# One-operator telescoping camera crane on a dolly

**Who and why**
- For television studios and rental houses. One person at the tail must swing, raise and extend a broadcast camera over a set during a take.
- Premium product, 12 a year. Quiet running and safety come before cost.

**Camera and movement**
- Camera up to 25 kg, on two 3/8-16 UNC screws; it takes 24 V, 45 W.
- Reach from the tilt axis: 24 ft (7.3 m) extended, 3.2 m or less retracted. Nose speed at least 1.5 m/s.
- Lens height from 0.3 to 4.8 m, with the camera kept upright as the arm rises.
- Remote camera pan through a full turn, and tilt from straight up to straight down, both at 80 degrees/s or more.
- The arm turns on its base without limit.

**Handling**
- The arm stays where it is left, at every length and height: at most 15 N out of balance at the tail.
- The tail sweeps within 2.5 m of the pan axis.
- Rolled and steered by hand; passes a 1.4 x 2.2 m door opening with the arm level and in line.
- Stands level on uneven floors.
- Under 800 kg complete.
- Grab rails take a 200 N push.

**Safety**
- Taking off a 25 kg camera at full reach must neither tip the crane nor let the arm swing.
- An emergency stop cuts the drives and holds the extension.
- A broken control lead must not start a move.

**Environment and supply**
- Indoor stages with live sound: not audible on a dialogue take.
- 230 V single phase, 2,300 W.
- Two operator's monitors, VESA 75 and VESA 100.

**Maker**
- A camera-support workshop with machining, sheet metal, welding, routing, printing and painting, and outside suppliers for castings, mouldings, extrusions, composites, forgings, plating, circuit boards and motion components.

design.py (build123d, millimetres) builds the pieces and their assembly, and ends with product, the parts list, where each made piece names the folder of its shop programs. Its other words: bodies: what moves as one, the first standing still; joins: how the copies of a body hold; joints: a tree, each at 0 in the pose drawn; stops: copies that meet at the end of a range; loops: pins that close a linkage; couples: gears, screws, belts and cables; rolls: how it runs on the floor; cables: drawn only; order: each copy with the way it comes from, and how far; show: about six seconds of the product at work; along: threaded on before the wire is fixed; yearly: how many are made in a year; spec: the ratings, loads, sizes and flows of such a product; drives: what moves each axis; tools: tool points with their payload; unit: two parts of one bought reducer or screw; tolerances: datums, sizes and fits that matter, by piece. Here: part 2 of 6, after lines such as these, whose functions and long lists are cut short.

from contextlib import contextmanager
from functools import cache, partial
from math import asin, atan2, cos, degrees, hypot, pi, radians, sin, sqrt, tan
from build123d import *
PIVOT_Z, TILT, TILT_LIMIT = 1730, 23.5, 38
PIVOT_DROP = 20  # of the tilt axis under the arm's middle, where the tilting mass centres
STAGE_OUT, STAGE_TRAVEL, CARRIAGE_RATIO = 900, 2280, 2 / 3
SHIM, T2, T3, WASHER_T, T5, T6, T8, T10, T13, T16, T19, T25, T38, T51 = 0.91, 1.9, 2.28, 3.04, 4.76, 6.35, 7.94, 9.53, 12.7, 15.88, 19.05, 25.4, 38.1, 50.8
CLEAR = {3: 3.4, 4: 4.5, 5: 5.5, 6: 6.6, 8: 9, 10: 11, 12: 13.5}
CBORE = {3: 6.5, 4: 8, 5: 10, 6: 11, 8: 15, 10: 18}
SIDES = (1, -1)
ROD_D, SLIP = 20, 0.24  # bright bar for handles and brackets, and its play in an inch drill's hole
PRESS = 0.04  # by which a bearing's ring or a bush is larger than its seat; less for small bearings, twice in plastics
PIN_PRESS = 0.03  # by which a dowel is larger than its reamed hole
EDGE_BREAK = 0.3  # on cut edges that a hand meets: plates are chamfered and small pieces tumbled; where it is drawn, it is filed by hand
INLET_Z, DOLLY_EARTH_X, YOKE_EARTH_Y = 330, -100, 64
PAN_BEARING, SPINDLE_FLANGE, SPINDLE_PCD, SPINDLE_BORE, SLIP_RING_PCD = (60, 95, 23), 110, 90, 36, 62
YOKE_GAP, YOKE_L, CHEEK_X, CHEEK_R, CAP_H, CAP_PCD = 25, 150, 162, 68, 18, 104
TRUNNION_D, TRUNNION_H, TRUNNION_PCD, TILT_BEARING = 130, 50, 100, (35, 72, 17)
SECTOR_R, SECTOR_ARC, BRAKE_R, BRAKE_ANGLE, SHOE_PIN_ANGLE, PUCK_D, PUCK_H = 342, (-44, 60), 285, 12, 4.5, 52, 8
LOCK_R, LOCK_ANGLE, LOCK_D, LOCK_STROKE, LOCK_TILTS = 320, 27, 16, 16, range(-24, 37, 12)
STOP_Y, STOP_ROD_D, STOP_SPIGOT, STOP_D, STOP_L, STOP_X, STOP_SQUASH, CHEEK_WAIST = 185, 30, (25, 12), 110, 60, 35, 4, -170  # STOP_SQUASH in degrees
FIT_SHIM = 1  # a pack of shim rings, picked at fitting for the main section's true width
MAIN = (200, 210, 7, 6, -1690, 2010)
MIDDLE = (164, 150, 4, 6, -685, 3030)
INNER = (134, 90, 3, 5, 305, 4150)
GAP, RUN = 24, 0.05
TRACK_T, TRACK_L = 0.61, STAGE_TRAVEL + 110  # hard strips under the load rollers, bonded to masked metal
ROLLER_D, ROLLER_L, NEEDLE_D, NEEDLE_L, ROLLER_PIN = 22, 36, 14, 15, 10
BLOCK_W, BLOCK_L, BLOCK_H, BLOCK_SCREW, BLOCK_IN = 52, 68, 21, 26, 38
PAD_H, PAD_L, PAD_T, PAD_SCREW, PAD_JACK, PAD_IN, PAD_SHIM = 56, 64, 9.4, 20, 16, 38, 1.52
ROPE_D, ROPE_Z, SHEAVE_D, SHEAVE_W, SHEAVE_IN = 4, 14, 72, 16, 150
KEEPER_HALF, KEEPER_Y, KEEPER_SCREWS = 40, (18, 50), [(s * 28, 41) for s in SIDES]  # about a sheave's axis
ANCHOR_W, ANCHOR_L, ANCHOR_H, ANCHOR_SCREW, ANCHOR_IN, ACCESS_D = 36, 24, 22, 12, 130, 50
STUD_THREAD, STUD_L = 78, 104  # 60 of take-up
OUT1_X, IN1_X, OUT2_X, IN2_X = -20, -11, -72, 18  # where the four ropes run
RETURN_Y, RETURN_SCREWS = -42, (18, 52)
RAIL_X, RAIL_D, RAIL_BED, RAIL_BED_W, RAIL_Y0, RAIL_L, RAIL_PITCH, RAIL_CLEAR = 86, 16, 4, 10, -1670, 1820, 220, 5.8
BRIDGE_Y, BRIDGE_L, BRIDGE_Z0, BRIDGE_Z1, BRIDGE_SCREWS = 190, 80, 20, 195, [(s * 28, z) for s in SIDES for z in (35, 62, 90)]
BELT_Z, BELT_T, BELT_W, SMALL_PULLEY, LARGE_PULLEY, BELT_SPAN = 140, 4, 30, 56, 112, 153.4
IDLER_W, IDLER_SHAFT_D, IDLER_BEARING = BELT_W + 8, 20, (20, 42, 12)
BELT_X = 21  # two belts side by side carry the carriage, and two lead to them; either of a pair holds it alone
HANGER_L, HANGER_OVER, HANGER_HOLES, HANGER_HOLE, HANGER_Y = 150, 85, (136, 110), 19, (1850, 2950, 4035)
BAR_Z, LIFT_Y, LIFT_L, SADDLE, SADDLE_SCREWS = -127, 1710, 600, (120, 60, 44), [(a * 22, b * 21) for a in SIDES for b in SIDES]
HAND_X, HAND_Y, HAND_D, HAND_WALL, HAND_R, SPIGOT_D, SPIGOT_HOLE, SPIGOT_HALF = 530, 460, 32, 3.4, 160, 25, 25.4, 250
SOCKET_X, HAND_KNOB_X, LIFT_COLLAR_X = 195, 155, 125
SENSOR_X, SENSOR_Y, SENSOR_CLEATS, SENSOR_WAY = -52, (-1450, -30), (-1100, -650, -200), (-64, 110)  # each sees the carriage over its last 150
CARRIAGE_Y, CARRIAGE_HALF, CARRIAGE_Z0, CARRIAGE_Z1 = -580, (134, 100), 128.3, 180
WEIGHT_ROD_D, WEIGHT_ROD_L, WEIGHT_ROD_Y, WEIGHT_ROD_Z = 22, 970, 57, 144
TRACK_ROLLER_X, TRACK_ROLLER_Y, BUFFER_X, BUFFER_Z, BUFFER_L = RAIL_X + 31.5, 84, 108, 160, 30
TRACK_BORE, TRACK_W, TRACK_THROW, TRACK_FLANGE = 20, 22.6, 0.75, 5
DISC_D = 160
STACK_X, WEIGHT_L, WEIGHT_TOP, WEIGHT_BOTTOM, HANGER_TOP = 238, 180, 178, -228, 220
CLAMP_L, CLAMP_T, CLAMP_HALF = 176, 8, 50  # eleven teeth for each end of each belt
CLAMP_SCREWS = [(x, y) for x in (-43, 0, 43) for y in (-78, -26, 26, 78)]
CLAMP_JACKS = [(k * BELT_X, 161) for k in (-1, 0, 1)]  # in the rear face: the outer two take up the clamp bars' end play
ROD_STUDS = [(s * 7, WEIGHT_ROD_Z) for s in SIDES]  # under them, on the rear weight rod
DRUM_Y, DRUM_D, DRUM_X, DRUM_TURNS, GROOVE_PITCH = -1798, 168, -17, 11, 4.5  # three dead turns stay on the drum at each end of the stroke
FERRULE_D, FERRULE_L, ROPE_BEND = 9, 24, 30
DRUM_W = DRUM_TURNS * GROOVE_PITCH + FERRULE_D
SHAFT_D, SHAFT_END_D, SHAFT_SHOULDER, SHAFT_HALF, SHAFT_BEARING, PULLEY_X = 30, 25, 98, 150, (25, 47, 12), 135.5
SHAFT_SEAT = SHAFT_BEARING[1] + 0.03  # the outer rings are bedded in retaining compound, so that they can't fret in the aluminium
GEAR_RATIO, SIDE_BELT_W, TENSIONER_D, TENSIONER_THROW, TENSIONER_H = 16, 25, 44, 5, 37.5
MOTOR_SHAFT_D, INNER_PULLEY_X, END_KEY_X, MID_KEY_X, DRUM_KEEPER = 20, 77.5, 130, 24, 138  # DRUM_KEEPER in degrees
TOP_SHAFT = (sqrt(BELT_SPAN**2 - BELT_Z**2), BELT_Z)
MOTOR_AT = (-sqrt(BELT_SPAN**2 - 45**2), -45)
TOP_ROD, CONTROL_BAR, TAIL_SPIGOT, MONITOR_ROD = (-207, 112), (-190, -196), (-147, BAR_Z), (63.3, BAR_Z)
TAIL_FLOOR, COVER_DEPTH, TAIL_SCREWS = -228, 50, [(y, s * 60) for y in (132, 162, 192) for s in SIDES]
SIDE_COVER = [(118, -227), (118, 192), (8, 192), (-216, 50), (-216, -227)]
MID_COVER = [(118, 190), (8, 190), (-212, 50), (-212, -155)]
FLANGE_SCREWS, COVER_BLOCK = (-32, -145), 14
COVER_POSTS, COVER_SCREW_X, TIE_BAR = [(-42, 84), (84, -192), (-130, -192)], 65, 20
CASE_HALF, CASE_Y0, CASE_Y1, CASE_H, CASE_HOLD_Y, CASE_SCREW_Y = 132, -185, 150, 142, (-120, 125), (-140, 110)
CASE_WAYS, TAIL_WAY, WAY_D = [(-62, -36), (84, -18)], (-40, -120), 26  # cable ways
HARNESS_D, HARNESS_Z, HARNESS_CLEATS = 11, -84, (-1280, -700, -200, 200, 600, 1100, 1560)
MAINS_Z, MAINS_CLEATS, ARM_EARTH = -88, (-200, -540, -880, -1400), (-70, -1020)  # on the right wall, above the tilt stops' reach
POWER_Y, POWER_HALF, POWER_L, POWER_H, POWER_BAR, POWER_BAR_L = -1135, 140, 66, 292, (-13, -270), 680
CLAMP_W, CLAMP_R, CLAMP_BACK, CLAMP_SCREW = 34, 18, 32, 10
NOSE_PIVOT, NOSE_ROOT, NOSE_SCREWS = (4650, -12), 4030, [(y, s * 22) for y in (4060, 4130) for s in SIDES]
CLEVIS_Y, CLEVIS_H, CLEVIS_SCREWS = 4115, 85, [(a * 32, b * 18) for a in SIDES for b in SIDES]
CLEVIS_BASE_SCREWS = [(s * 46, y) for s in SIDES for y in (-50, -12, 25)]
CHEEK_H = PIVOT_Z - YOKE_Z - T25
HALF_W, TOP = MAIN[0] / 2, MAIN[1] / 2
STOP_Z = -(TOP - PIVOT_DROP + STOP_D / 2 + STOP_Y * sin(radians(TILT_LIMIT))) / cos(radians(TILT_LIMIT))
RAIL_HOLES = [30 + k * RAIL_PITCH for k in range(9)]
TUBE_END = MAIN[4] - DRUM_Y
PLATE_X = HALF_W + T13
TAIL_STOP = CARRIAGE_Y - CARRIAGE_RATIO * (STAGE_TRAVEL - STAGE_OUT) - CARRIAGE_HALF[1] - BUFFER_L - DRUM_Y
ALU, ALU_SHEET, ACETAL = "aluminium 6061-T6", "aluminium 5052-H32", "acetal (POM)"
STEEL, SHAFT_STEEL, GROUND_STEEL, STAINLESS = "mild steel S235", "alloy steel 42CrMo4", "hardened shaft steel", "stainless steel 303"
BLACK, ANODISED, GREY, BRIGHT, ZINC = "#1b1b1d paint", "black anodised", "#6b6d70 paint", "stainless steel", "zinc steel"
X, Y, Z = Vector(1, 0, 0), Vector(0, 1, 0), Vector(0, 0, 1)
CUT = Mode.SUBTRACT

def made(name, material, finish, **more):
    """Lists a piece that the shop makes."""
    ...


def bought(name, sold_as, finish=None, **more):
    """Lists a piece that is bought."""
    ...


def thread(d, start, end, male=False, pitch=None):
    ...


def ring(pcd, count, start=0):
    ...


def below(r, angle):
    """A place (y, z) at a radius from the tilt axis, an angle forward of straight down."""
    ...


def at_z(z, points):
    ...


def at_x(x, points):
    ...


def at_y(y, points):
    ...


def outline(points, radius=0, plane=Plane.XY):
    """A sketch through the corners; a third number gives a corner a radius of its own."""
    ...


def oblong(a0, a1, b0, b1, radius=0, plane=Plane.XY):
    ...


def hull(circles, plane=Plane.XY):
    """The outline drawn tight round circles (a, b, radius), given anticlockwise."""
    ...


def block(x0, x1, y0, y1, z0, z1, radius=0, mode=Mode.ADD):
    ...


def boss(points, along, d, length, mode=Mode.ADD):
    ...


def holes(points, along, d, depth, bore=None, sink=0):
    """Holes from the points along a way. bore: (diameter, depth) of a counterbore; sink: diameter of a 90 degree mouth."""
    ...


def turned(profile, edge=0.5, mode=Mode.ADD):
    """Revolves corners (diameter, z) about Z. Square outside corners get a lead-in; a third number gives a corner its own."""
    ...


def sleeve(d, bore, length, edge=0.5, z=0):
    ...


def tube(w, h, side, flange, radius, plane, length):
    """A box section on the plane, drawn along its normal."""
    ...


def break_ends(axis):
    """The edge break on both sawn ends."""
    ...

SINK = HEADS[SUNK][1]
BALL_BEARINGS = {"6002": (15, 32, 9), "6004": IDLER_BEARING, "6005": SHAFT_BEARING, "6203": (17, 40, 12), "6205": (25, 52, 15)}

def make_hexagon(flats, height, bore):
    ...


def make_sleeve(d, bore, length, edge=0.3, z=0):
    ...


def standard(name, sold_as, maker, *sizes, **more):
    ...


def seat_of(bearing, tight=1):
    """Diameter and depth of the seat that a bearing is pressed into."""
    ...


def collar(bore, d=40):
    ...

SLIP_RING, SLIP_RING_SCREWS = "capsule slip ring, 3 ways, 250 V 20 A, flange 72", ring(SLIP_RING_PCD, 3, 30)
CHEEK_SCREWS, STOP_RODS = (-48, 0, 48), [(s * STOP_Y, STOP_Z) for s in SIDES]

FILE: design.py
BRAKE_AT, SHOE_PIN, LOCK_AT = below(BRAKE_R, BRAKE_ANGLE), below(BRAKE_R, SHOE_PIN_ANGLE), below(LOCK_R, LOCK_ANGLE)
SECTOR_X = HALF_W + TRUNNION_H  # the brake sector's inner face
PUCK_SEAT = PUCK_H - (CHEEK_X - SECTOR_X - T6)
MAINS_CLEAT = (10, -215)  # on the right cheek
CLEAT_EYE = 21


@made("Yoke base", ALU, ANODISED)
def make_yoke_base():
    with BuildPart() as part:
        block(-CHEEK_X - T25, CHEEK_X + T25, -YOKE_L / 2, YOKE_L / 2, 0, T25, 6)
        holes([(0, 0, T25)], -Z, 50, T25)
        holes(at_z(T25, ring(SPINDLE_PCD, 6)), -Z, CLEAR[10], T25, (CBORE[10], 10.4))
        holes([(s * (CHEEK_X + T25 / 2), y, T25) for s in SIDES for y in CHEEK_SCREWS], -Z, 12, T25)  # wide: the cheeks are pushed home on the bearings
        holes(at_z(T25, [*SLIP_RING_SCREWS, (0, YOKE_EARTH_Y)]), -Z, 4, 12)
    return part.part


def yoke_cheek(side):
    """Its inner face lies at x = 0."""
    (seat, width), way, toe = seat_of(TILT_BEARING), side * X, STOP_Y + 28
    half = [(CHEEK_R, 0, 0), (CHEEK_R, CHEEK_WAIST, 40), (toe, STOP_Z + 24, 20), (toe, -CHEEK_H, 10)]
    with BuildPart() as part:
        extrude(outline(half + [(-y, z, r) for y, z, r in half[::-1]], plane=Plane.YZ), T25, dir=way)
        boss([(0, 0, 0)], way, 2 * CHEEK_R, T25)
        holes([(0, 0, 0)], way, seat, width, sink=seat + 1)
        holes([(0, 0, 0)], way, 62, T25)
        holes(at_x(0, ring(CAP_PCD, 4, 45)), way, 6, T25)
        holes(at_x(0, STOP_RODS), way, CLEAR[10], T25, (STOP_SPIGOT[0] + 0.05, STOP_SPIGOT[1] + 1))
        holes([(side * T25 / 2, y, -CHEEK_H) for y in CHEEK_SCREWS], Z, 10, 28)
        if side < 0:
            holes(at_x(0, [BRAKE_AT]), way, 12.5, T25, (PUCK_D + 0.2, PUCK_SEAT))
            holes(at_x(0, [SHOE_PIN]), way, 12 - PIN_PRESS, T25)
            holes(at_x(0, [LOCK_AT]), way, 24, T25)
        else:
            holes([(0, MAINS_CLEAT[0], MAINS_CLEAT[1] + CLEAT_EYE)], way, 4, 10)
    return part.part


@made("Right cheek", ALU, ANODISED)
def make_right_cheek():
    return yoke_cheek(1)


@made("Left cheek", ALU, ANODISED)
def make_left_cheek():
    return yoke_cheek(-1)


@made("Brake shoe", STEEL, "blackened steel")
def make_brake_shoe():  # the lever's nut, behind the sector; it slides on a pin that takes the drag
    pin = Vector(SHOE_PIN) - Vector(BRAKE_AT)
    with BuildPart() as part:
        extrude(hull([(0, 0, PUCK_D / 2 + 4), (pin.X, pin.Y, 15)], Plane.YZ), T16, dir=X)
        holes([(0, 0, 0)], X, 12, T16, (PUCK_D + 0.2, PUCK_SEAT))
        holes([(0, pin.X, pin.Y)], X, 12.2, T16)
    return part.part


@bought("Brake puck", "moulded friction ring 52 x 13 x 8", "#3d342c plastic", material="bakelite")
def make_brake_puck():
    return make_sleeve(PUCK_D, 13, PUCK_H)


PLUNGER, PLUNGER_OUT = "index plunger M24 x 2, hardened pin 16, stroke 16, spring loaded, with rest position", 30


@bought("Lock plunger", PLUNGER, "blackened steel", material="steel C45", threads=[thread(24, (0, 0, 0), (0, 0, -T25), True, 2)])
def make_lock_plunger():
    with BuildPart() as part:
        turned([(LOCK_D + 0.05, -T25), (24, -T25), (24, PLUNGER_OUT), (10.05, PLUNGER_OUT, 0), (10.05, 15, 0), (LOCK_D + 0.05, 15)])
        add(make_hexagon(27, 10, 24))
    return part.part


@bought("Lock pin", PLUNGER, "#c0281e plastic", grams=110)
def make_lock_pin():
    knob_z = PLUNGER_OUT + LOCK_STROKE
    with BuildPart() as part:
        turned([(0, -T25), (LOCK_D, -T25, 1.5), (LOCK_D, 15), (10, 15), (10, knob_z), (24, knob_z), (24, knob_z + 12), (34, knob_z + 16), (34, knob_z + 24, 3), (0, knob_z + 24)])
    return part.part


@made("Stop rod", SHAFT_STEEL, "blackened steel")
def make_stop_rod():  # its spigots are let into the cheeks
    (d, length), shoulder = STOP_SPIGOT, CHEEK_X - FIT_SHIM
    half = [(STOP_ROD_D, shoulder), (d, shoulder), (d, shoulder + length), (0, shoulder + length)]
    with BuildPart() as part:
        turned([(size, -z) for size, z in half[::-1]] + half)
        for s in SIDES:
            holes([(0, 0, s * (shoulder + length))], -s * Z, 10, 30)
    return part.part


@bought("Stop buffer", "cellular polyurethane buffer 110 x 60, bore 29, 100 J at 25 mm", "black rubber", material="foam", grams=290)
def make_stop_buffer():
    return make_sleeve(STOP_D, STOP_ROD_D - 1, STOP_L, 3)


@made("Pivot cap", ALU, "#4a4b4e paint")
def make_pivot_cap():
    with BuildPart() as part:
        turned([(0, -3), (61.8, -3), (61.8, 0), (2 * CHEEK_R - 4, 0), (2 * CHEEK_R - 4, CAP_H, 3), (0, CAP_H)])
        holes(at_z(CAP_H, ring(CAP_PCD, 4, 45)), -Z, CLEAR[6], CAP_H, (CBORE[6], 8))
    return part.part


SECTOR_SCREWS, TRUNNION_PINS = ring(TRUNNION_PCD, 3, 90), ring(TRUNNION_PCD, 3, 30)  # the pins carry the lock's 2000 N m


@made("Trunnion", ALU, ANODISED)
def make_trunnion():
    bore, _, width = TILT_BEARING
    shoulder = CHEEK_X - HALF_W
    with BuildPart() as part:
        turned([(0, -6), (24.97, -6), (24.97, 0), (TRUNNION_D, 0), (TRUNNION_D, TRUNNION_H), (44, TRUNNION_H), (44, shoulder), (bore, shoulder), (bore, shoulder + width), (0, shoulder + width)])
        holes(at_z(TRUNNION_H, ring(TRUNNION_PCD, 6)), -Z, CLEAR[6], TRUNNION_H, (CBORE[6], 26.5))
        holes(at_z(TRUNNION_H, SECTOR_SCREWS), -Z, 6, 16)
        holes(at_z(TRUNNION_H, TRUNNION_PINS), -Z, 12 - PIN_PRESS, TRUNNION_H)
    return part.part


@made("Tilt sector", "stainless steel 304", "blackened steel")
def make_tilt_sector():  # about the tilt axis, with the arm's y along -x: a slot for the brake, and holes for the lock
    (first, last), swing = SECTOR_ARC, TILT_LIMIT + STOP_SQUASH
    flat = lambda r, angle: Vector(below(r, -angle))
    with BuildPart() as part:
        with BuildSketch():
            add(outline([(0, 0), tuple(flat(2 * SECTOR_R, first))[:2], tuple(flat(2 * SECTOR_R, last))[:2]]))
            Circle(SECTOR_R, mode=Mode.INTERSECT)
            add(hull([(0, 0, TRUNNION_D / 2), *[(*tuple(flat(SECTOR_R - 40, a))[:2], 8) for a in (last - 2, first + 2)]]))
            add(hull([(*tuple(flat(r, a))[:2], 20) for r, a in ((115, (first + last) / 2), (225, last - 16), (225, (first + last) / 2), (225, first + 16))]), mode=CUT)
            SlotArc(Edge.make_circle(BRAKE_R, Plane.XY, -90 - BRAKE_ANGLE - swing, -90 - SHOE_PIN_ANGLE + swing), 13, mode=CUT)
            Circle(22.15, mode=CUT)
        extrude(amount=T6)
        holes([flat(LOCK_R, LOCK_ANGLE - tilt) for tilt in LOCK_TILTS], Z, LOCK_D + 0.5, T6)
        holes(at_z(T6, SECTOR_SCREWS), -Z, CLEAR[6], T6)
        holes(at_z(T6, TRUNNION_PINS), -Z, 12 - PIN_PRESS, T6)
    return part.part


@bought("Tilt encoder", "bearingless absolute encoder head, 18 bit, CAN, 24 V", "green plastic", grams=70)
def make_tilt_encoder():  # tells the levelling drive the arm's angle
    with BuildPart() as part:
        sleeve(120, 44.2, 6)
        holes(at_z(6, SECTOR_SCREWS), -Z, CLEAR[6], 6)
    return part.part


@bought("Tilt code ring", "magnetic code ring 86 x 76 x 5", "blackened steel", grams=45)
def make_tilt_code_ring():
    return make_sleeve(86, 76, 5)


# ======================================================================= arm sections
def roller_x(child):
    return child[0] / 2 - BLOCK_W / 2


def block_screws(child, y):
    return [(a * roller_x(child), y + b * BLOCK_SCREW) for a in SIDES for b in SIDES]


def pad_screws(y):
    return [(y + s * PAD_SCREW, 0) for s in SIDES]


def anchor_screws(x, y):
    return [(x + s * ANCHOR_SCREW, y) for s in SIDES]


def hanger_screws(section, y):
    return [(-section[0] / 2 - HANGER_OVER + HANGER_L - x, y) for x in (12, 42)]


def pierce(section, face, points, d, sink=0):
    """Holes through one wall of a section, from outside."""
    w, h, side, wall = section[:4]
    if face.Z:
        holes(at_z(face.Z * h / 2, points), -face, d, wall, sink=sink)
    else:
        holes(at_x(face.X * w / 2, points), -face, d, side, sink=sink)


def extrusion(section):
    tube(*section[:4], 3, Plane.XZ.offset(-section[5]), section[5] - section[4])
    break_ends(Axis.Y)


def mouth_holes(section, child, rope_x):
    for s in SIDES:
        pierce(section, s * Z, block_screws(child, section[5] - BLOCK_IN), CLEAR[5], SINK[5])
        pierce(section, s * X, pad_screws(section[5] - PAD_IN), CLEAR[4], SINK[4])
        pierce(section, s * X, [(section[5] - PAD_IN, b * PAD_JACK) for b in SIDES], 5)
    x, y = rope_x + SHEAVE_D / 2, section[5] - SHEAVE_IN
    pierce(section, Z, [(x, y)], CLEAR[8], SINK[8])
    pierce(section, Z, [(x + a, y + b) for a, b in KEEPER_SCREWS], CLEAR[5], SINK[5])


def heel_holes(section, rope_x):
    for s in SIDES:
        pierce(section, s * Z, block_screws(section, section[4] + BLOCK_IN), 5)
        pierce(section, s * X, pad_screws(section[4] + PAD_IN), 3)
    pierce(section, Z, anchor_screws(rope_x + SHEAVE_D, section[4] + ANCHOR_IN), 5)


ACCESS_AT = [(IN1_X, MIDDLE[4] - STAGE_OUT + ANCHOR_IN + y) for y in (20, -68)]  # under the return rope's lock nut and its stud's flats when the arm is run in


def make_cleat(d, eye):
    """It bridges two cables of this diameter."""
    w, h = d + 0.5, d + 0.6
    with BuildPart() as part:
        extrude(outline([(-w - 3, 0), (-w, 0), (-w, h, d / 3), (w, h, d / 3), (w, 0), (eye + 6, 0), (eye + 6, 3), (w + 3, 3), (w + 3, h + 2.4, d / 3 + 1), (-w - 3, h + 2.4, d / 3 + 1)], plane=Plane.XZ), 7, both=True)
        holes([(eye, 0, 3)], -Z, CLEAR[4], 3)
    return part.part


CLEATS = {"Cable cleat": (HARNESS_D, CLEAT_EYE), "Lead clip": (3, 12)}
for cleat, sizes in CLEATS.items():
    standard(cleat, f"nylon cleat for two {sizes[0]} mm cables, eye 4.5", make_cleat, *sizes, finish="black plastic", material="PA6")


@bought("Access plug", "ribbed blanking plug for a 50 mm hole", "black plastic", material="LDPE")
def make_access_plug():
    with BuildPart() as part:
        turned([(ACCESS_D - 4, -5.5), (ACCESS_D + 2 * PRESS, -5.5), (ACCESS_D + 2 * PRESS, 0), (ACCESS_D + 5, 0), (ACCESS_D + 5, 2), (0, 2), (0, 0), (ACCESS_D - 4, 0)])
    return part.part


@made("Main section", ALU, BLACK)
def make_main_section():
    on_trunnion = lambda points: [(y, z - PIVOT_DROP) for y, z in points]
    with BuildPart() as part:
        extrusion(MAIN)
        mouth_holes(MAIN, MIDDLE, OUT1_X)
        pierce(MAIN, -Z, anchor_screws(IN2_X, MAIN[5] - ANCHOR_IN), CLEAR[5], SINK[5])
        pierce(MAIN, Z, [(s * RAIL_X, RAIL_Y0 + y) for s in SIDES for y in RAIL_HOLES] + hanger_screws(MAIN, HANGER_Y[0]), 5)
        pierce(MAIN, Z, [(SENSOR_X, y + s * 14) for y in SENSOR_Y for s in SIDES] + [(SENSOR_X, y) for y in SENSOR_CLEATS], 4)
        pierce(MAIN, -X, [(y, HARNESS_Z + CLEAT_EYE) for y in HARNESS_CLEATS], 4)
        pierce(MAIN, X, [(y, MAINS_Z + CLEAT_EYE) for y in MAINS_CLEATS], 4)
        pierce(MAIN, -Z, [ARM_EARTH], 4)
        pierce(MAIN, -Z, [(x, at + y) for at in (HAND_Y, LIFT_Y) for x, y in SADDLE_SCREWS], 6)
        pierce(MAIN, -Z, [(x, POWER_Y + y) for x, y in SADDLE_SCREWS], 5)
        pierce(MAIN, -Z, ACCESS_AT, ACCESS_D)
        for s in SIDES:
            pierce(MAIN, s * X, [(DRUM_Y + y, z) for y, z in TAIL_SCREWS] + [(BRIDGE_Y + y, z) for y, z in BRIDGE_SCREWS] + on_trunnion(ring(TRUNNION_PCD, 6)), 6)
            pierce(MAIN, s * X, on_trunnion(TRUNNION_PINS), 12 - PIN_PRESS)
            pierce(MAIN, s * X, on_trunnion([(0, 0)]), 25)
    return part.part


@made("Middle section", ALU, BLACK)
def make_middle_section():
    with BuildPart() as part:
        extrusion(MIDDLE)
        mouth_holes(MIDDLE, INNER, OUT2_X)
        heel_holes(MIDDLE, OUT1_X)
        pierce(MIDDLE, -Z, anchor_screws(IN1_X, MIDDLE[4] + ANCHOR_IN), 5)
        pierce(MIDDLE, -Z, [(IN2_X + 16, MIDDLE[4] + y) for y in RETURN_SCREWS], CLEAR[5], SINK[5])
        pierce(MIDDLE, Z, hanger_screws(MIDDLE, HANGER_Y[1]), 5)
    return part.part


@made("Inner section", ALU, BLACK)
def make_inner_section():
    with BuildPart() as part:
        extrusion(INNER)
        heel_holes(INNER, OUT2_X)
        pierce(INNER, -Z, anchor_screws(IN2_X, INNER[4] + ANCHOR_IN), CLEAR[5], SINK[5])
        pierce(INNER, Z, hanger_screws(INNER, HANGER_Y[2]) + [(x, CLEVIS_Y + y) for x, y in CLEVIS_BASE_SCREWS], 5)
        for s in SIDES:
            pierce(INNER, s * X, NOSE_SCREWS, CLEAR[6])
    return part.part


ROLLER_Z = GAP - SHIM - ROLLER_D / 2 - TRACK_T - RUN


def roller_block(tapped):
    with BuildPart() as part:
        block(-BLOCK_W / 2, BLOCK_W / 2, -BLOCK_L / 2, BLOCK_L / 2, 0, BLOCK_H, 3)
        block(-ROLLER_L / 2 - 0.3, ROLLER_L / 2 + 0.3, -17, 17, 0, BLOCK_H, 5.5, CUT)
        holes([(-BLOCK_W / 2, 0, ROLLER_Z)], X, ROLLER_PIN - PIN_PRESS, BLOCK_W)
        holes([(0, s * BLOCK_SCREW, BLOCK_H) for s in SIDES], -Z, 5 if tapped else CLEAR[5], BLOCK_H, None if tapped else (CBORE[5], 11))
    return part.part


@made("Mouth block", ALU, ANODISED)
def make_mouth_block():
    return roller_block(True)


@made("Heel block", ALU, "aluminium")
def make_heel_block():
    return roller_block(False)


def block_shim(t):  # picked by thickness at fitting, to take up the extrusions' size
    with BuildPart() as part:
        block(-BLOCK_W / 2, BLOCK_W / 2, -BLOCK_L / 2, BLOCK_L / 2, 0, t, 3)
        holes([(0, s * BLOCK_SCREW, t) for s in SIDES], -Z, CLEAR[5], t)
    return part.part


@made("Roller shim", "stainless steel 304", BRIGHT)
def make_roller_shim():
    return block_shim(SHIM)


@made("Guide shim", "stainless steel 304", BRIGHT)
def make_guide_shim():  # it presses a guide roller's tyre 0.3 into the section that it runs on
    return block_shim(T2)


@bought("Roller pin", "hardened dowel pin ISO 8734 10 m6 x 50, 60 HRC", "steel", material="bearing steel 100Cr6")
def make_roller_pin():  # the needles run on it
    return make_sleeve(ROLLER_PIN, 0, 50, 0.8, -25)


@made("Roller", SHAFT_STEEL, "blackened steel")
def make_roller():  # under each mouth and over each heel: 1.7 kN at full reach, 400 MPa on its track
    return make_sleeve(ROLLER_D, NEEDLE_D - PRESS / 2, ROLLER_L, 0.5, -ROLLER_L / 2)


@made("Roller track", "stainless spring steel 301", BRIGHT)
def make_roller_track():
    with BuildPart() as part:
        block(-ROLLER_L / 2, ROLLER_L / 2, -TRACK_L / 2, TRACK_L / 2, 0, TRACK_T, 3)
    return part.part


@bought("Guide roller", "needle roller with a polyurethane tyre, 80 Shore A, 22 x 36, bore 10", "#c9a23c rubber", material="TPU", grams=40)
def make_guide_roller():  # opposite each load roller: it gives to the extrusion's waves, and leaves no play
    return make_sleeve(ROLLER_D, ROLLER_PIN + 0.03, ROLLER_L, 0.5, -ROLLER_L / 2)


@bought("Needle bearing", "drawn cup needle bearing HK1015, 10 x 14 x 15", "steel", material="bearing steel 100Cr6", grams=6)
def make_needle_bearing():
    return make_sleeve(NEEDLE_D, ROLLER_PIN + 0.03, NEEDLE_L)


def side_pad(tapped):
    t = PAD_T
    with BuildPart() as part:
        block(-PAD_L / 2, PAD_L / 2, -PAD_H / 2, PAD_H / 2, 0, t, 4)
        holes([(s * PAD_SCREW, 0, t) for s in SIDES], -Z, 4 if tapped else CLEAR[3], t, None if tapped else (CBORE[3], t - 5))
    return part.part


@made("Mouth pad", ACETAL, "black plastic")
def make_mouth_pad():  # two jack screws push it up to the section, and two screws draw it back on them
    return side_pad(True)


@made("Heel pad", ACETAL, "white plastic")
def make_heel_pad():
    return side_pad(False)


@made("Pad shim", "stainless steel 304", BRIGHT)
def make_pad_shim():  # under a heel pad, picked by thickness at fitting
    with BuildPart() as part:
        block(-PAD_L / 2, PAD_L / 2, -PAD_H / 2, PAD_H / 2, 0, PAD_SHIM, 4)
        holes([(s * PAD_SCREW, 0, PAD_SHIM) for s in SIDES], -Z, CLEAR[3], PAD_SHIM)
    return part.part


def anchor(tapped):
    with BuildPart() as part:
        block(-ANCHOR_W / 2 - 1, ANCHOR_W / 2 + 1, -ANCHOR_L / 2, ANCHOR_L / 2, 0, ANCHOR_H, 2)
        holes([(0, -ANCHOR_L / 2, ROPE_Z)], Y, CLEAR[6], ANCHOR_L)
        holes(at_z(ANCHOR_H, anchor_screws(0, 0)), -Z, 5 if tapped else CLEAR[5], ANCHOR_H, None if tapped else (CBORE[5], 11))
    return part.part


@made("Inside anchor", ALU, "aluminium")
def make_inside_anchor():
    return anchor(True)


@made("Outside anchor", ALU, "aluminium")
def make_outside_anchor():
    return anchor(False)


@bought("Rope stud", "long swaged stud M6 with spanner flats, for 4 mm wire rope", BRIGHT, material="stainless steel 316", threads=[thread(6, (0, 0, -30), (0, 0, STUD_THREAD), True)])
def make_rope_stud():
    with BuildPart() as part:
        turned([(0, -30), (6, -30), (6, STUD_THREAD), (7.5, STUD_THREAD), (7.5, STUD_L), (0, STUD_L)])
        for s in SIDES:
            block(*sorted((s * 3, s * 4)), -4, 4, STUD_THREAD + 1, STUD_THREAD + 9, mode=CUT)
    return part.part


SHEAVE_LIFT = GAP - ROPE_Z  # the rope's height over the wall that carries a sheave
SHEAVE_BEARING = BALL_BEARINGS["6203"]


@made("Sheave", ALU, "aluminium")
def make_sheave():  # its shoulder lies toward the wall, so that it hangs on its bearing
    seat, width = seat_of(SHEAVE_BEARING, 0.5)
    w, root, rim = SHEAVE_W / 2, SHEAVE_D - ROPE_D - 0.2, SHEAVE_D + 6
    with BuildPart() as part:
        turned([(35, -w), (rim, -w), (rim, -4), (root, -1.6), (root, 1.6), (rim, 4), (rim, w), (seat, w), (seat, -width / 2), (35, -width / 2)])
    return part.part


@made("Sheave pin", SHAFT_STEEL, "steel")
def make_sheave_pin():
    d, top = SHEAVE_BEARING[0], SHEAVE_LIFT + SHEAVE_BEARING[2] / 2
    with BuildPart() as part:
        turned([(8, 0.3, 0), (d, 0.3), (d, top), (22, top), (22, top + 6), (8, top + 6, 0)])
        for s in SIDES:  # spanner flats
            block(*sorted((s * 8.5, s * 12)), -12, 12, top + 2.5, top + 6, mode=CUT)
    return part.part


@made("Sheave spacer", STEEL, "steel")
def make_sheave_spacer():  # pressed on the pin, so that the sheave goes in as one
    return make_sleeve(24, SHEAVE_BEARING[0] - PRESS, SHEAVE_LIFT - SHEAVE_BEARING[2] / 2)


@made("Rope keeper", ALU, "aluminium")
def make_rope_keeper():  # stands a fifth of the rope's diameter off the sheave's rim
    with BuildPart() as part:
        with BuildSketch():
            add(oblong(-KEEPER_HALF, KEEPER_HALF, *KEEPER_Y, 2))
            Circle(SHEAVE_D / 2 + 3 + ROPE_D / 5, mode=CUT)
        extrude(amount=T16)
        holes(at_z(T16, KEEPER_SCREWS), -Z, 5, T16)
    return part.part


RETURN_Z = MIDDLE[1] / 2 + ROPE_Z - SHEAVE_D / 2  # of the return sheave, under the arm's axis


@made("Return bracket", ALU, "aluminium")
def make_return_bracket():
    axis, rear, front = MIDDLE[1] / 2 - MIDDLE[3] - RETURN_Z, RETURN_Y - KEEPER_Y[1], RETURN_SCREWS[1] + 14
    with BuildPart() as part:
        extrude(outline([(rear, axis - KEEPER_HALF), (RETURN_Y - 20, axis - KEEPER_HALF), (RETURN_Y + 10, 0, 10), (front, 0), (front, 32), (RETURN_Y + 10, 32, 10), (RETURN_Y - 20, axis + KEEPER_HALF), (rear, axis + KEEPER_HALF)], 4, Plane.YZ), T13)
        holes([(T13, RETURN_Y, axis)], -X, CLEAR[8], T13, sink=SINK[8])
        holes([(T13, RETURN_Y - b, axis + a) for a, b in KEEPER_SCREWS], -X, CLEAR[5], T13, sink=SINK[5])
        holes([(6, y, 0) for y in RETURN_SCREWS], Z, 5, 16)
    return part.part


RAIL_BED_SECTION = [(-13, 0), (RAIL_BED_W / 2, 0), (RAIL_BED_W / 2, RAIL_BED), (-RAIL_D / 2, RAIL_BED), (-RAIL_D / 2, 14), (-13, 14)]


@made("Rail bed", ALU, ANODISED)
def make_rail_bed():  # its inner shoulder takes the rollers' side thrust
    with BuildPart() as part:
        extrude(outline(RAIL_BED_SECTION, plane=Plane.XZ), RAIL_L / 2, both=True)
        holes([(0, y - RAIL_L / 2, RAIL_BED) for y in RAIL_HOLES], -Z, RAIL_CLEAR, RAIL_BED)
    return part.part


@made("Rail", GROUND_STEEL, "steel")
def make_rail(edge_break=EDGE_BREAK):
    with BuildPart() as part:
        boss([(0, 0, 0)], Y, RAIL_D, RAIL_L)
        holes([(0, y, RAIL_D / 2) for y in RAIL_HOLES], -Z, RAIL_CLEAR, RAIL_D, (9.5, 7.5))
        if edge_break:
            break_ends(Axis.Y)
            chamfer(edges().filter_by(GeomType.BSPLINE).filter_by(lambda e: e.center().Z > 0), edge_break)
    return part.part


@made("Bridge side", ALU, ANODISED)
def make_bridge_side():
    with BuildPart() as part:
        extrude(outline([(-BRIDGE_L / 2, BRIDGE_Z0, 8), (BRIDGE_L / 2, BRIDGE_Z0, 8), (BRIDGE_L / 2, BRIDGE_Z1), (-BRIDGE_L / 2, BRIDGE_Z1)], plane=Plane.YZ), T13)
        holes(at_x(0, BRIDGE_SCREWS), X, CLEAR[6], T13)
        with BuildSketch(Plane.YZ):  # the idler's shaft is drawn along it, to tension the belt
            with Locations((0, BELT_Z)):
                SlotOverall(IDLER_SHAFT_D + 16, IDLER_SHAFT_D + 0.4)
        extrude(amount=T13, mode=CUT)
        holes([(T13 / 2, BRIDGE_L / 2, BELT_Z)], -Y, CLEAR[6], BRIDGE_L / 2)
        holes([(T13 / 2, s * 25, BRIDGE_Z1) for s in SIDES], -Z, 5, 16)
    return part.part


BRIDGE_TOP_SCREWS = [(a * (HALF_W + T13 / 2), b * 25) for a in SIDES for b in SIDES]


@made("Bridge top", ALU, ANODISED)
def make_bridge_top():
    with BuildPart() as part:
        block(-PLATE_X, PLATE_X, -BRIDGE_L / 2, BRIDGE_L / 2, 0, T13, 2)
        holes(at_z(T13, BRIDGE_TOP_SCREWS), -Z, CLEAR[5], T13, (CBORE[5], 5.5))
    return part.part


def cross_rod(d, length, size):
    """A rod that is tapped at both ends."""
    with BuildPart() as part:
        sleeve(d, 0, length, z=-length / 2)
        for s in SIDES:
            holes([(0, 0, s * length / 2)], -s * Z, size, 3 * size)
    return part.part


@made("Idler shaft", GROUND_STEEL, "steel")
def make_idler_shaft():
    with BuildPart() as part:
        sleeve(IDLER_SHAFT_D, 0, 2 * PLATE_X + 2, z=-PLATE_X - 1)
        holes([(IDLER_SHAFT_D / 2, 0, s * (HALF_W + T13 / 2)) for s in SIDES], -X, 6, IDLER_SHAFT_D)
    return part.part


@made("Idler sleeve", STAINLESS, BRIGHT)
def make_idler_sleeve():
    return make_sleeve(25, IDLER_SHAFT_D + SLIP, HALF_W - BELT_X - IDLER_W / 2 - 0.2)


@made("Idler spacer", STEEL, "steel")
def make_idler_spacer():
    return make_sleeve(25, IDLER_SHAFT_D + SLIP, IDLER_W - 2 * IDLER_BEARING[2])


@made("Idler ring", STEEL, "steel")
def make_idler_ring():  # between the two idlers
    return make_sleeve(25, IDLER_SHAFT_D + SLIP, 2 * BELT_X - IDLER_W)


@made("Idler", ALU, "aluminium")
def make_idler():
    w, d, (seat, width) = IDLER_W / 2, SMALL_PULLEY - BELT_T, seat_of(IDLER_BEARING, 0.5)
    with BuildPart() as part:
        turned([(seat, -w), (d + 8, -w), (d + 8, 2 - w), (d, 3.5 - w), (d, w - 3.5), (d + 8, w - 2), (d + 8, w), (seat, w), (seat, w - width), (37, w - width), (37, width - w), (seat, width - w)])
    return part.part


@made("Cable hanger", ALU, ANODISED)
def make_cable_hanger():
    with BuildPart() as part:
        block(-HANGER_L - 2, 0, -16, 16, 0, T10, 5)
        holes([(-x, 0, T10) for x in (12, 42)], -Z, CLEAR[5], T10)
        holes([(-x, 0, T10) for x in HANGER_HOLES], -Z, HANGER_HOLE, T10)  # the harness's plugs pass them
    return part.part


def saddle(bore):
    w, length, h = SADDLE
    with BuildPart() as part:
        block(-w / 2, w / 2, -length / 2, length / 2, -h, 0, 4)
        holes([(-w / 2, 0, BAR_Z + TOP)], X, bore, w)
        holes(at_z(-h, SADDLE_SCREWS), Z, CLEAR[6], h, (CBORE[6], h - 24))
        holes([(0, 0, -h)], Z, 8, h / 2)
    return part.part


@made("Lift bar saddle", ALU, ANODISED)
def make_lift_bar_saddle():
    return saddle(ROD_D + SLIP)


@made("Handrail saddle", ALU, ANODISED)
def make_handrail_saddle():
    return saddle(SPIGOT_HOLE)


def bright_rod(length, d=ROD_D):
    return make_sleeve(d, 0, length, 0.3)


@made("Lift bar", STAINLESS, "#77797b paint")
def make_lift_bar():
    return bright_rod(LIFT_L)


@made("Spigot collar", STEEL, ZINC)
def make_spigot_collar():
    return collar(SPIGOT_HOLE, 45)


@made("Handrail spigot", SHAFT_STEEL, "blackened steel")
def make_handrail_spigot():
    with BuildPart() as part:
        boss([(-SPIGOT_HALF, 0, 0)], X, SPIGOT_D, 2 * SPIGOT_HALF)
        holes([(s * x, 0, -SPIGOT_D / 2) for s in SIDES for x in (SOCKET_X, HAND_KNOB_X)], Z, 8, SPIGOT_D)
    return part.part


HAND_PATH = [(PLATE_X + COVER_DEPTH + 4, DRUM_Y + TAIL_SPIGOT[0]), (HAND_X, DRUM_Y + TAIL_SPIGOT[0]), (HAND_X, HAND_Y), (SADDLE[0] / 2 + 2, HAND_Y)]


@made("Handrail", "aluminium 6063-T6", BLACK)
def make_handrail():
    with BuildPart() as part:
        with BuildLine():
            FilletPolyline(*HAND_PATH, radius=HAND_R)
        with BuildSketch(Plane((*HAND_PATH[0], 0), z_dir=X)):
            Circle(HAND_D / 2)
            Circle(HAND_D / 2 - HAND_WALL, mode=CUT)
        sweep()
        holes([(SOCKET_X, HAND_PATH[0][1], -HAND_D / 2), (HAND_KNOB_X, HAND_Y, -HAND_D / 2)], Z, CLEAR[8], HAND_D)
    return part.part


@made("Handrail socket", ALU, ANODISED)
def make_handrail_socket():
    with BuildPart() as part:
        sleeve(50, HAND_D + 0.4, 64, 3, -28)
        holes([(0, -25, 0)], Y, CLEAR[8], 15)
    return part.part


@bought("Limit sensor", "inductive limit switch, flat, 24 V PNP, 8 mm range on all metals", "#d8a400 plastic", grams=30)
def make_limit_sensor():
    with BuildPart() as part:
        block(-9, 9, -20, 20, 0, 7, 2)
        block(-9, 9, -8, 8, 0, 17, 2)
        holes([(0, s * 14, 7) for s in SIDES], -Z, CLEAR[4], 7)
    return part.part


# ======================================================================= carriage
BELT_TOP = BELT_Z + SMALL_PULLEY / 2
CLAMP_FLOOR, CLAMP_TOP = BELT_TOP - BELT_T / 2 - CLAMP_T, BELT_TOP + BELT_T / 2


@made("Carriage block", ALU, ANODISED)
def make_carriage_block():
    (w, half), top, groove, end = CARRIAGE_HALF, CARRIAGE_Z1, BELT_W / 2 + 0.5, CLAMP_L / 2 + 0.1
    with BuildPart() as part:
        block(-w, w, -half, half, CARRIAGE_Z0, top, 6)
        block(-CLAMP_HALF - 0.5, CLAMP_HALF + 0.5, -end - 0.5, end + 0.5, CLAMP_TOP, top, 6, CUT)
        for s in SIDES:
            block(s * BELT_X - groove, s * BELT_X + groove, -half, half, CLAMP_TOP - BELT_T, top, mode=CUT)
            block(s * BELT_X - groove, s * BELT_X + groove, -end, end, CLAMP_FLOOR, top, 5, CUT)
            block(*sorted((s * 64, s * 96)), -36, 36, CARRIAGE_Z0, top, 8, CUT)
            holes([(-w, s * WEIGHT_ROD_Y, WEIGHT_ROD_Z)], X, WEIGHT_ROD_D + SLIP, 2 * w)
            holes([(a * BUFFER_X, s * half, BUFFER_Z) for a in SIDES], -s * Y, 6, 16)
            holes([(a * TRACK_ROLLER_X, s * TRACK_ROLLER_Y, CARRIAGE_Z0) for a in SIDES], Z, 12, 26)
            holes([(a * 100, s * WEIGHT_ROD_Y, top) for a in SIDES], -Z, 8, top - WEIGHT_ROD_Z)
        holes(at_z(CLAMP_TOP, CLAMP_SCREWS), -Z, 5, 16)
        holes(at_y(-half, CLAMP_JACKS), Y, 4, 16)
        holes(at_y(-half, ROD_STUDS), Y, 6, half - WEIGHT_ROD_Y, (CLEAR[6], 14))
    return part.part


@bought("Belt clamp", "toothed clamp bar 8M, 30 x 8 x 176", "#3a3b3d paint", material=ALU)
def make_belt_clamp():  # lies under both ends of one belt, and bears on its pocket's ends; its teeth are left flat
    with BuildPart() as part:
        block(-BELT_W / 2, BELT_W / 2, -CLAMP_L / 2, CLAMP_L / 2, 0, CLAMP_T, 5)
    return part.part


@made("Belt cover", ALU, "#3a3b3d paint")
def make_belt_cover():  # seats on the block, and keeps the belts' teeth in the clamp bars
    with BuildPart() as part:
        block(-CLAMP_HALF, CLAMP_HALF, -CLAMP_L / 2, CLAMP_L / 2, 0, T10, 6)
        holes(at_z(T10, CLAMP_SCREWS), -Z, CLEAR[5], T10, sink=SINK[5])
    return part.part


TRACK_ROLLER = "track roller bearing LFR5204-16, gothic arch, sealed"


@bought("Track roller hub", TRACK_ROLLER, "steel", material="bearing steel 100Cr6")
def make_track_roller_hub():
    return make_sleeve(27, TRACK_BORE, TRACK_W, z=-TRACK_W / 2)


@bought("Track roller", TRACK_ROLLER, "steel", material="bearing steel 100Cr6")
def make_track_roller():
    with BuildPart() as part:
        sleeve(52, 27.1, TRACK_W - 2, z=1 - TRACK_W / 2)
        Torus(TRACK_ROLLER_X - RAIL_X, RAIL_D / 2 + 0.03, mode=CUT)
    return part.part


def make_track_bush(throw):
    """Its flange lies under z = 0."""
    with BuildPart() as part:
        boss([(0, 0, 0)], Z, TRACK_BORE - 0.02, TRACK_W - 0.5)
        add(Pos(0, 0, -TRACK_FLANGE) * make_hexagon(24, TRACK_FLANGE, 10))
        holes([(0, throw, -TRACK_FLANGE)], Z, 12.1, TRACK_W + TRACK_FLANGE)
    return part.part


TRACK_BUSHES = {1: ("Eccentric bush", TRACK_THROW), -1: ("Centric bush", 0)}  # the right pair is turned until the rollers have no play
for track_bush, throw in TRACK_BUSHES.values():
    standard(track_bush, f"{track_bush.lower()} 20 x 12 with hexagon 24, for a track roller", make_track_bush, throw, finish="blackened steel", material="steel C45")


@bought("Buffer", "polyurethane buffer 26 x 30, stud M6", "#b5242c rubber", material="TPU", grams=25, threads=[thread(6, (0, 0, 0), (0, 0, -10), True)])
def make_buffer():
    with BuildPart() as part:
        turned([(0, -10), (6, -10), (6, 0), (26, 0), (24, BUFFER_L - 4), (17, BUFFER_L), (0, BUFFER_L)])
    return part.part


@made("Weight rod", SHAFT_STEEL, "chrome")
def make_weight_rod():
    return bright_rod(WEIGHT_ROD_L, WEIGHT_ROD_D)


@made("Weight collar", STEEL, ZINC)
def make_weight_collar():
    return collar(WEIGHT_ROD_D + SLIP)


def weight(t, top):
    with BuildPart() as part:
        block(-WEIGHT_L / 2, WEIGHT_L / 2, WEIGHT_BOTTOM - WEIGHT_ROD_Z, top - WEIGHT_ROD_Z, 0, t, 8)
        holes([(s * WEIGHT_ROD_Y, 0, t) for s in SIDES], -Z, WEIGHT_ROD_D + 0.5, t)
    return part.part


@made("Hanger weight", STEEL, BLACK)
def make_hanger_weight():
    return weight(T51, HANGER_TOP)


@made("Trim weight", STEEL, "#262628 paint")
def make_trim_weight():
    return weight(T16, WEIGHT_TOP)


@made("Main weight", STEEL, BLACK)
def make_main_weight():
    return weight(T38, WEIGHT_TOP)


@made("Fine weight", STEEL, "#262628 paint")
def make_fine_weight():
    return weight(T6, WEIGHT_TOP)


@made("Thin weight", STEEL, "#262628 paint")
def make_thin_weight():  # 1.7 kg, half a fine weight's step
    return weight(WASHER_T, WEIGHT_TOP)


@made("Tail disc", STEEL, BLACK)
def make_tail_disc():  # for the top rod, or for the lift bar with a light camera
    return make_sleeve(DISC_D, ROD_D + 0.5, T19, 0)


@made("Thin disc", STEEL, BLACK)
def make_thin_disc():  # 1 kg
    return make_sleeve(DISC_D, ROD_D + 0.5, T6, 0)


@made("Trim disc", STEEL, BLACK)
def make_trim_disc():  # 0.5 kg
    return make_sleeve(DISC_D, ROD_D + 0.5, WASHER_T, 0)


# ======================================================================= tail drive and covers
SLOPE = (Vector(MID_COVER[2]) - Vector(MID_COVER[1])).normalized()
COVER_SEATS = [(Vector(MID_COVER[1]) + SLOPE * 68, Z.cross(SLOPE)), (Vector(MID_COVER[2][0], -108), X)]  # a point on the cover's skin, and the way in

TIE_BARS = [tuple(p + way * (T2 + TIE_BAR / 2))[:2] for p, way in COVER_SEATS]
KEEPER_WAY = Vector(cos(radians(DRUM_KEEPER)), sin(radians(DRUM_KEEPER)))
CROSS_BARS = [*TIE_BARS, tuple(KEEPER_WAY * (DRUM_D / 2 + ROPE_D / 2 + 1 + TIE_BAR / 2))[:2]]  # the last keeps the ropes in the drum's groove
GEARBOX_SCREWS = [(MOTOR_AT[0] + a, MOTOR_AT[1] + b) for a, b in ring(70, 4, 45)]
BULKHEAD_SCREWS = [(TUBE_END - T13 / 2, s * 60) for s in SIDES]
FLANGE_Y = SIDE_COVER[-1][0]
BLOCK_SCREWS = [(FLANGE_Y + T2 + COVER_BLOCK / 2, z + COVER_BLOCK) for z in FLANGE_SCREWS]
ROD_LOCKS = [(TOP_ROD, -226), (CONTROL_BAR, -220)]  # each rod, and the edge from which its knob comes


def tensioner(side):
    """The middle of the roller on the back of that side's belt, and of its screw."""
    small = Vector(MOTOR_AT if side > 0 else TOP_SHAFT)
    out = small.normalized().rotate(Axis.Z, -side * (90 - degrees(asin((LARGE_PULLEY - SMALL_PULLEY) / 2 / BELT_SPAN))))
    roller = small / 2 + out * ((LARGE_PULLEY + SMALL_PULLEY) / 4 + (BELT_T + TENSIONER_D) / 2 + RUN)
    return tuple(roller)[:2], tuple(roller - out * TENSIONER_THROW)[:2]


def tail_plate(side):
    inner, outer, way = 0, side * T13, side * X
    with BuildPart() as part:
        extrude(outline([(210, -100), (210, 80), (TAIL_STOP, 80), (TAIL_STOP, 170), (118, 196), (6, 196, 20), (-100, 129, 40), (-226, 136, 16), (-226, 92), (-220, 40, 60), (-220, TAIL_FLOOR), (138, TAIL_FLOOR)], 6, Plane.YZ), T13, dir=way)
        holes(at_x(inner, [(0, 0), TOP_SHAFT]), way, SHAFT_SEAT, SHAFT_SHOULDER + SHAFT_BEARING[2] - HALF_W, sink=SHAFT_SEAT + 1)
        holes(at_x(inner, [(0, 0), TOP_SHAFT]), way, 41, T13)
        holes(at_x(inner, TAIL_SCREWS + BULKHEAD_SCREWS + CROSS_BARS), way, CLEAR[6], T13)
        holes(at_x(inner, [tensioner(s)[1] for s in {side, -1}]), way, 8, T13)
        holes(at_x(inner, [TOP_ROD, CONTROL_BAR, MONITOR_ROD]), way, ROD_D + SLIP, T13)
        holes(at_x(inner, [TAIL_SPIGOT]), way, SPIGOT_HOLE, T13)
        holes(at_x(inner, COVER_POSTS), way, 5, T13)
        holes(at_x(inner, BLOCK_SCREWS), way, 4, T13)
        for (y, z), edge in ROD_LOCKS:
            holes([(outer / 2, edge, z)], Y, 6, y - edge)
        holes([(outer / 2, y, TAIL_FLOOR) for y in CASE_HOLD_Y], Z, 6, 20)
        if side > 0:
            holes(at_x(inner, [MOTOR_AT]), way, 50, T13)
            holes(at_x(inner, [TAIL_WAY]), way, WAY_D, T13)
            holes(at_x(outer, GEARBOX_SCREWS), -way, CLEAR[6], T13, (CBORE[6], 6.7))
            holes(at_x(inner, [(TOP_SHAFT[0] - 36, TOP_SHAFT[1])]), way, 4, T13)
        else:
            extrude(oblong(MOTOR_AT[0] - 43, MOTOR_AT[0] + 43, MOTOR_AT[1] - 43, MOTOR_AT[1] + 43, 7, Plane.YZ), T13, dir=way, mode=CUT)
    return part.part


@made("Right tail plate", ALU, ANODISED)
def make_right_tail_plate():
    return tail_plate(1)


@made("Left tail plate", ALU, ANODISED)
def make_left_tail_plate():
    return tail_plate(-1)


FIXED_ROPE, ROD_CLAMPS = (OUT2_X, INNER[1] / 2 + ROPE_Z), (-70, 70)


@made("Bulkhead", ALU, "aluminium")
def make_bulkhead():  # closes the drive off from fingers
    with BuildPart() as part:
        extrude(oblong(-HALF_W, HALF_W, BAR_Z - 22, MID_COVER[0][1] - 3, plane=Plane.XZ), T13)
        for s in SIDES:
            extrude(oblong(-44, 8, s * DRUM_D / 2 - 10, s * DRUM_D / 2 + 10, 7, Plane.XZ), T13, mode=CUT)
            extrude(oblong(-BELT_X - BELT_W / 2 - 4, BELT_X + BELT_W / 2 + 4, BELT_Z + s * SMALL_PULLEY / 2 - 4.5, BELT_Z + s * SMALL_PULLEY / 2 + 4.5, 3, Plane.XZ), T13, mode=CUT)
            holes([(s * HALF_W, -T13 / 2, z) for _, z in BULKHEAD_SCREWS], -s * X, 6, 18)
        holes(at_y(0, [FIXED_ROPE]), -Y, CLEAR[6], T13)
        holes(at_y(0, [SENSOR_WAY]), -Y, 11, T13)
        holes([(x, 0, BAR_Z + s * CLAMP_SCREW) for x in ROD_CLAMPS for s in SIDES], -Y, CLEAR[5], T13)
    return part.part


@made("Cover bar", ALU, "aluminium")
def make_cover_bar():
    with BuildPart() as part:
        Box(MAIN[0], TIE_BAR, TIE_BAR)
        for s in SIDES:
            holes([(s * HALF_W, 0, 0)], -s * X, 6, 18)
            holes([(s * COVER_SCREW_X, 0, TIE_BAR / 2)], -Z, 5, TIE_BAR)
    return part.part


END_KEY, MID_KEY, KEYWAY = (8, 7, 36), (8, 7, 140), (8, 3.3)


@made("Cross shaft", SHAFT_STEEL, "steel")
def make_cross_shaft():
    slip, tight, seat_end = SHAFT_END_D - 0.02, SHAFT_END_D + PRESS / 4, SHAFT_SHOULDER + SHAFT_BEARING[2] - 1
    half = [(SHAFT_D - 0.02, SHAFT_SHOULDER - FIT_SHIM, 0.5), (tight, SHAFT_SHOULDER - FIT_SHIM, 0), (tight, seat_end, 0), (slip, seat_end, 0), (slip, SHAFT_HALF, 0.5), (0, SHAFT_HALF, 0)]
    with BuildPart() as part:
        turned([(d, -z, edge) for d, z, edge in half[::-1]] + half)
        for z, (w, _, length), d in ((MID_KEY_X, MID_KEY, SHAFT_D), (END_KEY_X, END_KEY, SHAFT_END_D), (-END_KEY_X, END_KEY, SHAFT_END_D)):
            with BuildSketch(Plane((0, d / 2 - 4, z), x_dir=Z, z_dir=Y)):
                SlotOverall(length, w)
            extrude(amount=10, mode=CUT)
        for s in SIDES:
            holes([(0, 0, s * SHAFT_HALF)], -s * Z, 6, 18)
    return part.part


GROOVE_TIP, GROOVE_DEPTH, BARREL_D = 1.5, 1.35, DRUM_D - 1.5  # a 90 degree groove with a flat root
FERRULE_AT, FERRULE_SCREW, DRUM_LOCK_Z = DRUM_D / 2 - ROPE_BEND - 4, (38, ROPE_BEND + 12), 18


def drum_blank():
    """Each rope leaves the groove by a curved slot in one face; its ferrule bears on the shoulder where the slot widens."""
    w, r = DRUM_W / 2, DRUM_D / 2
    with BuildPart() as part:
        sleeve(BARREL_D, SHAFT_D, DRUM_W, z=-w)
        block(-KEYWAY[0] / 2, KEYWAY[0] / 2, 0, SHAFT_D / 2 + KEYWAY[1], -w, w, mode=CUT)
        holes([(0, BARREL_D / 2, DRUM_LOCK_Z)], -Y, 8, BARREL_D / 2, (10, 45))
        for s in SIDES:
            with BuildSketch(Plane((0, 0, s * w), x_dir=X, z_dir=s * Z)):
                SlotArc(Edge.make_circle(ROPE_BEND, Plane((r - ROPE_BEND, 0, 0)), -5, 90), ROPE_D + 0.6)
                add(oblong(FERRULE_AT - 1, r - ROPE_BEND, ROPE_BEND - ROPE_D / 2 - 0.3, ROPE_BEND + ROPE_D / 2 + 0.3))
                add(oblong(FERRULE_AT - FERRULE_L - 1, FERRULE_AT, ROPE_BEND - 7, ROPE_BEND + 7, 2.2))
            extrude(amount=-FERRULE_D, mode=CUT)
            holes([(FERRULE_SCREW[0], s * FERRULE_SCREW[1], s * w)], -s * Z, 6, 18)
    return part.part


@made("Rope drum", ALU, "aluminium")
def make_rope_drum():  # one right-hand groove: one rope winds into it as the other leaves it
    root, start, flank = BARREL_D / 2 - GROOVE_DEPTH, (FERRULE_D - DRUM_W) / 2 - 2 * GROOVE_PITCH, GROOVE_DEPTH + 0.1
    section = outline([(root + h, start + s * (GROOVE_TIP / 2 + h)) for s, h in ((-1, 0), (-1, flank), (1, flank), (1, 0))], plane=Plane.XZ)
    turn = sweep(section, Helix(GROOVE_PITCH, GROOVE_PITCH, root, (0, 0, start)), is_frenet=True)
    with BuildPart() as part:
        add(drum_blank())
        for k in range(DRUM_TURNS + 4):
            add(Pos(0, 0, k * GROOVE_PITCH) * turn, mode=CUT)
    return part.part


@bought("Rope ferrule", "swaged stop ferrule for 4 mm wire rope", "copper", material="copper")
def make_rope_ferrule():
    return make_sleeve(FERRULE_D, 0, FERRULE_L, 0.5, -FERRULE_L)


def pulley(pitch_d, width, bore, keyway, hub=0):  # the teeth of pulleys and belts are left flat
    d, w = pitch_d - BELT_T, width / 2 + 0.5
    with BuildPart() as part:
        turned([(bore, -w - 2 - hub), *([(bore + 7, -w - 2 - hub), (bore + 7, -w - 1 - hub), (bore + 13, -w - 1 - hub), (bore + 13, -w - 2)] if hub else []), (d + 8, -w - 2), (d + 8, -w), (d, -w), (d, w), (d + 8, w), (d + 8, w + 2), (bore, w + 2)], 0.3)
        block(-keyway[0] / 2, keyway[0] / 2, 0, bore / 2 + keyway[1], -w - 2 - hub, w + 2, mode=CUT)
        if not hub:
            holes([(0, d / 2, 0)], -Y, 6, d / 2)
    return part.part


PULLEY_HUB = PULLEY_X - SIDE_BELT_W / 2 - 2.5 - SHAFT_SHOULDER - SHAFT_BEARING[2]


@bought("Motor pulley", "toothed pulley 8M, 22 teeth, bore 20 with keyway", "steel", material="steel C45")
def make_motor_pulley():
    return pulley(SMALL_PULLEY, SIDE_BELT_W, MOTOR_SHAFT_D, (6, 2.8), PULLEY_HUB)


@bought("Small pulley", "toothed pulley 8M, 22 teeth, bore 25 with keyway", "steel", material="steel C45")
def make_small_pulley():
    return pulley(SMALL_PULLEY, SIDE_BELT_W, SHAFT_END_D, KEYWAY, PULLEY_HUB)


@bought("Large pulley", "toothed pulley 8M, 44 teeth, bore 25 with keyway", "steel", material="steel C45")
def make_large_pulley():
    return pulley(LARGE_PULLEY, SIDE_BELT_W, SHAFT_END_D, KEYWAY, PULLEY_HUB)


for middle_pulley, pitch_d, width in (("Carriage pulley", SMALL_PULLEY, BELT_W), ("Inner small pulley", SMALL_PULLEY, SIDE_BELT_W), ("Inner large pulley", LARGE_PULLEY, SIDE_BELT_W)):
    standard(middle_pulley, f"toothed pulley 8M x {width}, {round(pi * pitch_d / 8)} teeth, bore 30 with keyway", pulley, pitch_d, width, SHAFT_D, KEYWAY,
             finish="steel", material="steel C45", threads=[thread(6, (0, (pitch_d - BELT_T) / 2, 0), (0, SHAFT_D / 2 + KEYWAY[1], 0))])


@made("End washer", STEEL, ZINC)
def make_end_washer():
    return make_sleeve(34, CLEAR[6], WASHER_T, 0)


def belt(first, second, span, width):
    with BuildPart() as part:
        for grow, mode in ((BELT_T / 2, Mode.ADD), (-BELT_T / 2, CUT)):
            extrude(hull([(0, 0, first / 2 + grow), (span, 0, second / 2 + grow)]), width / 2, both=True, mode=mode)
    return part.part
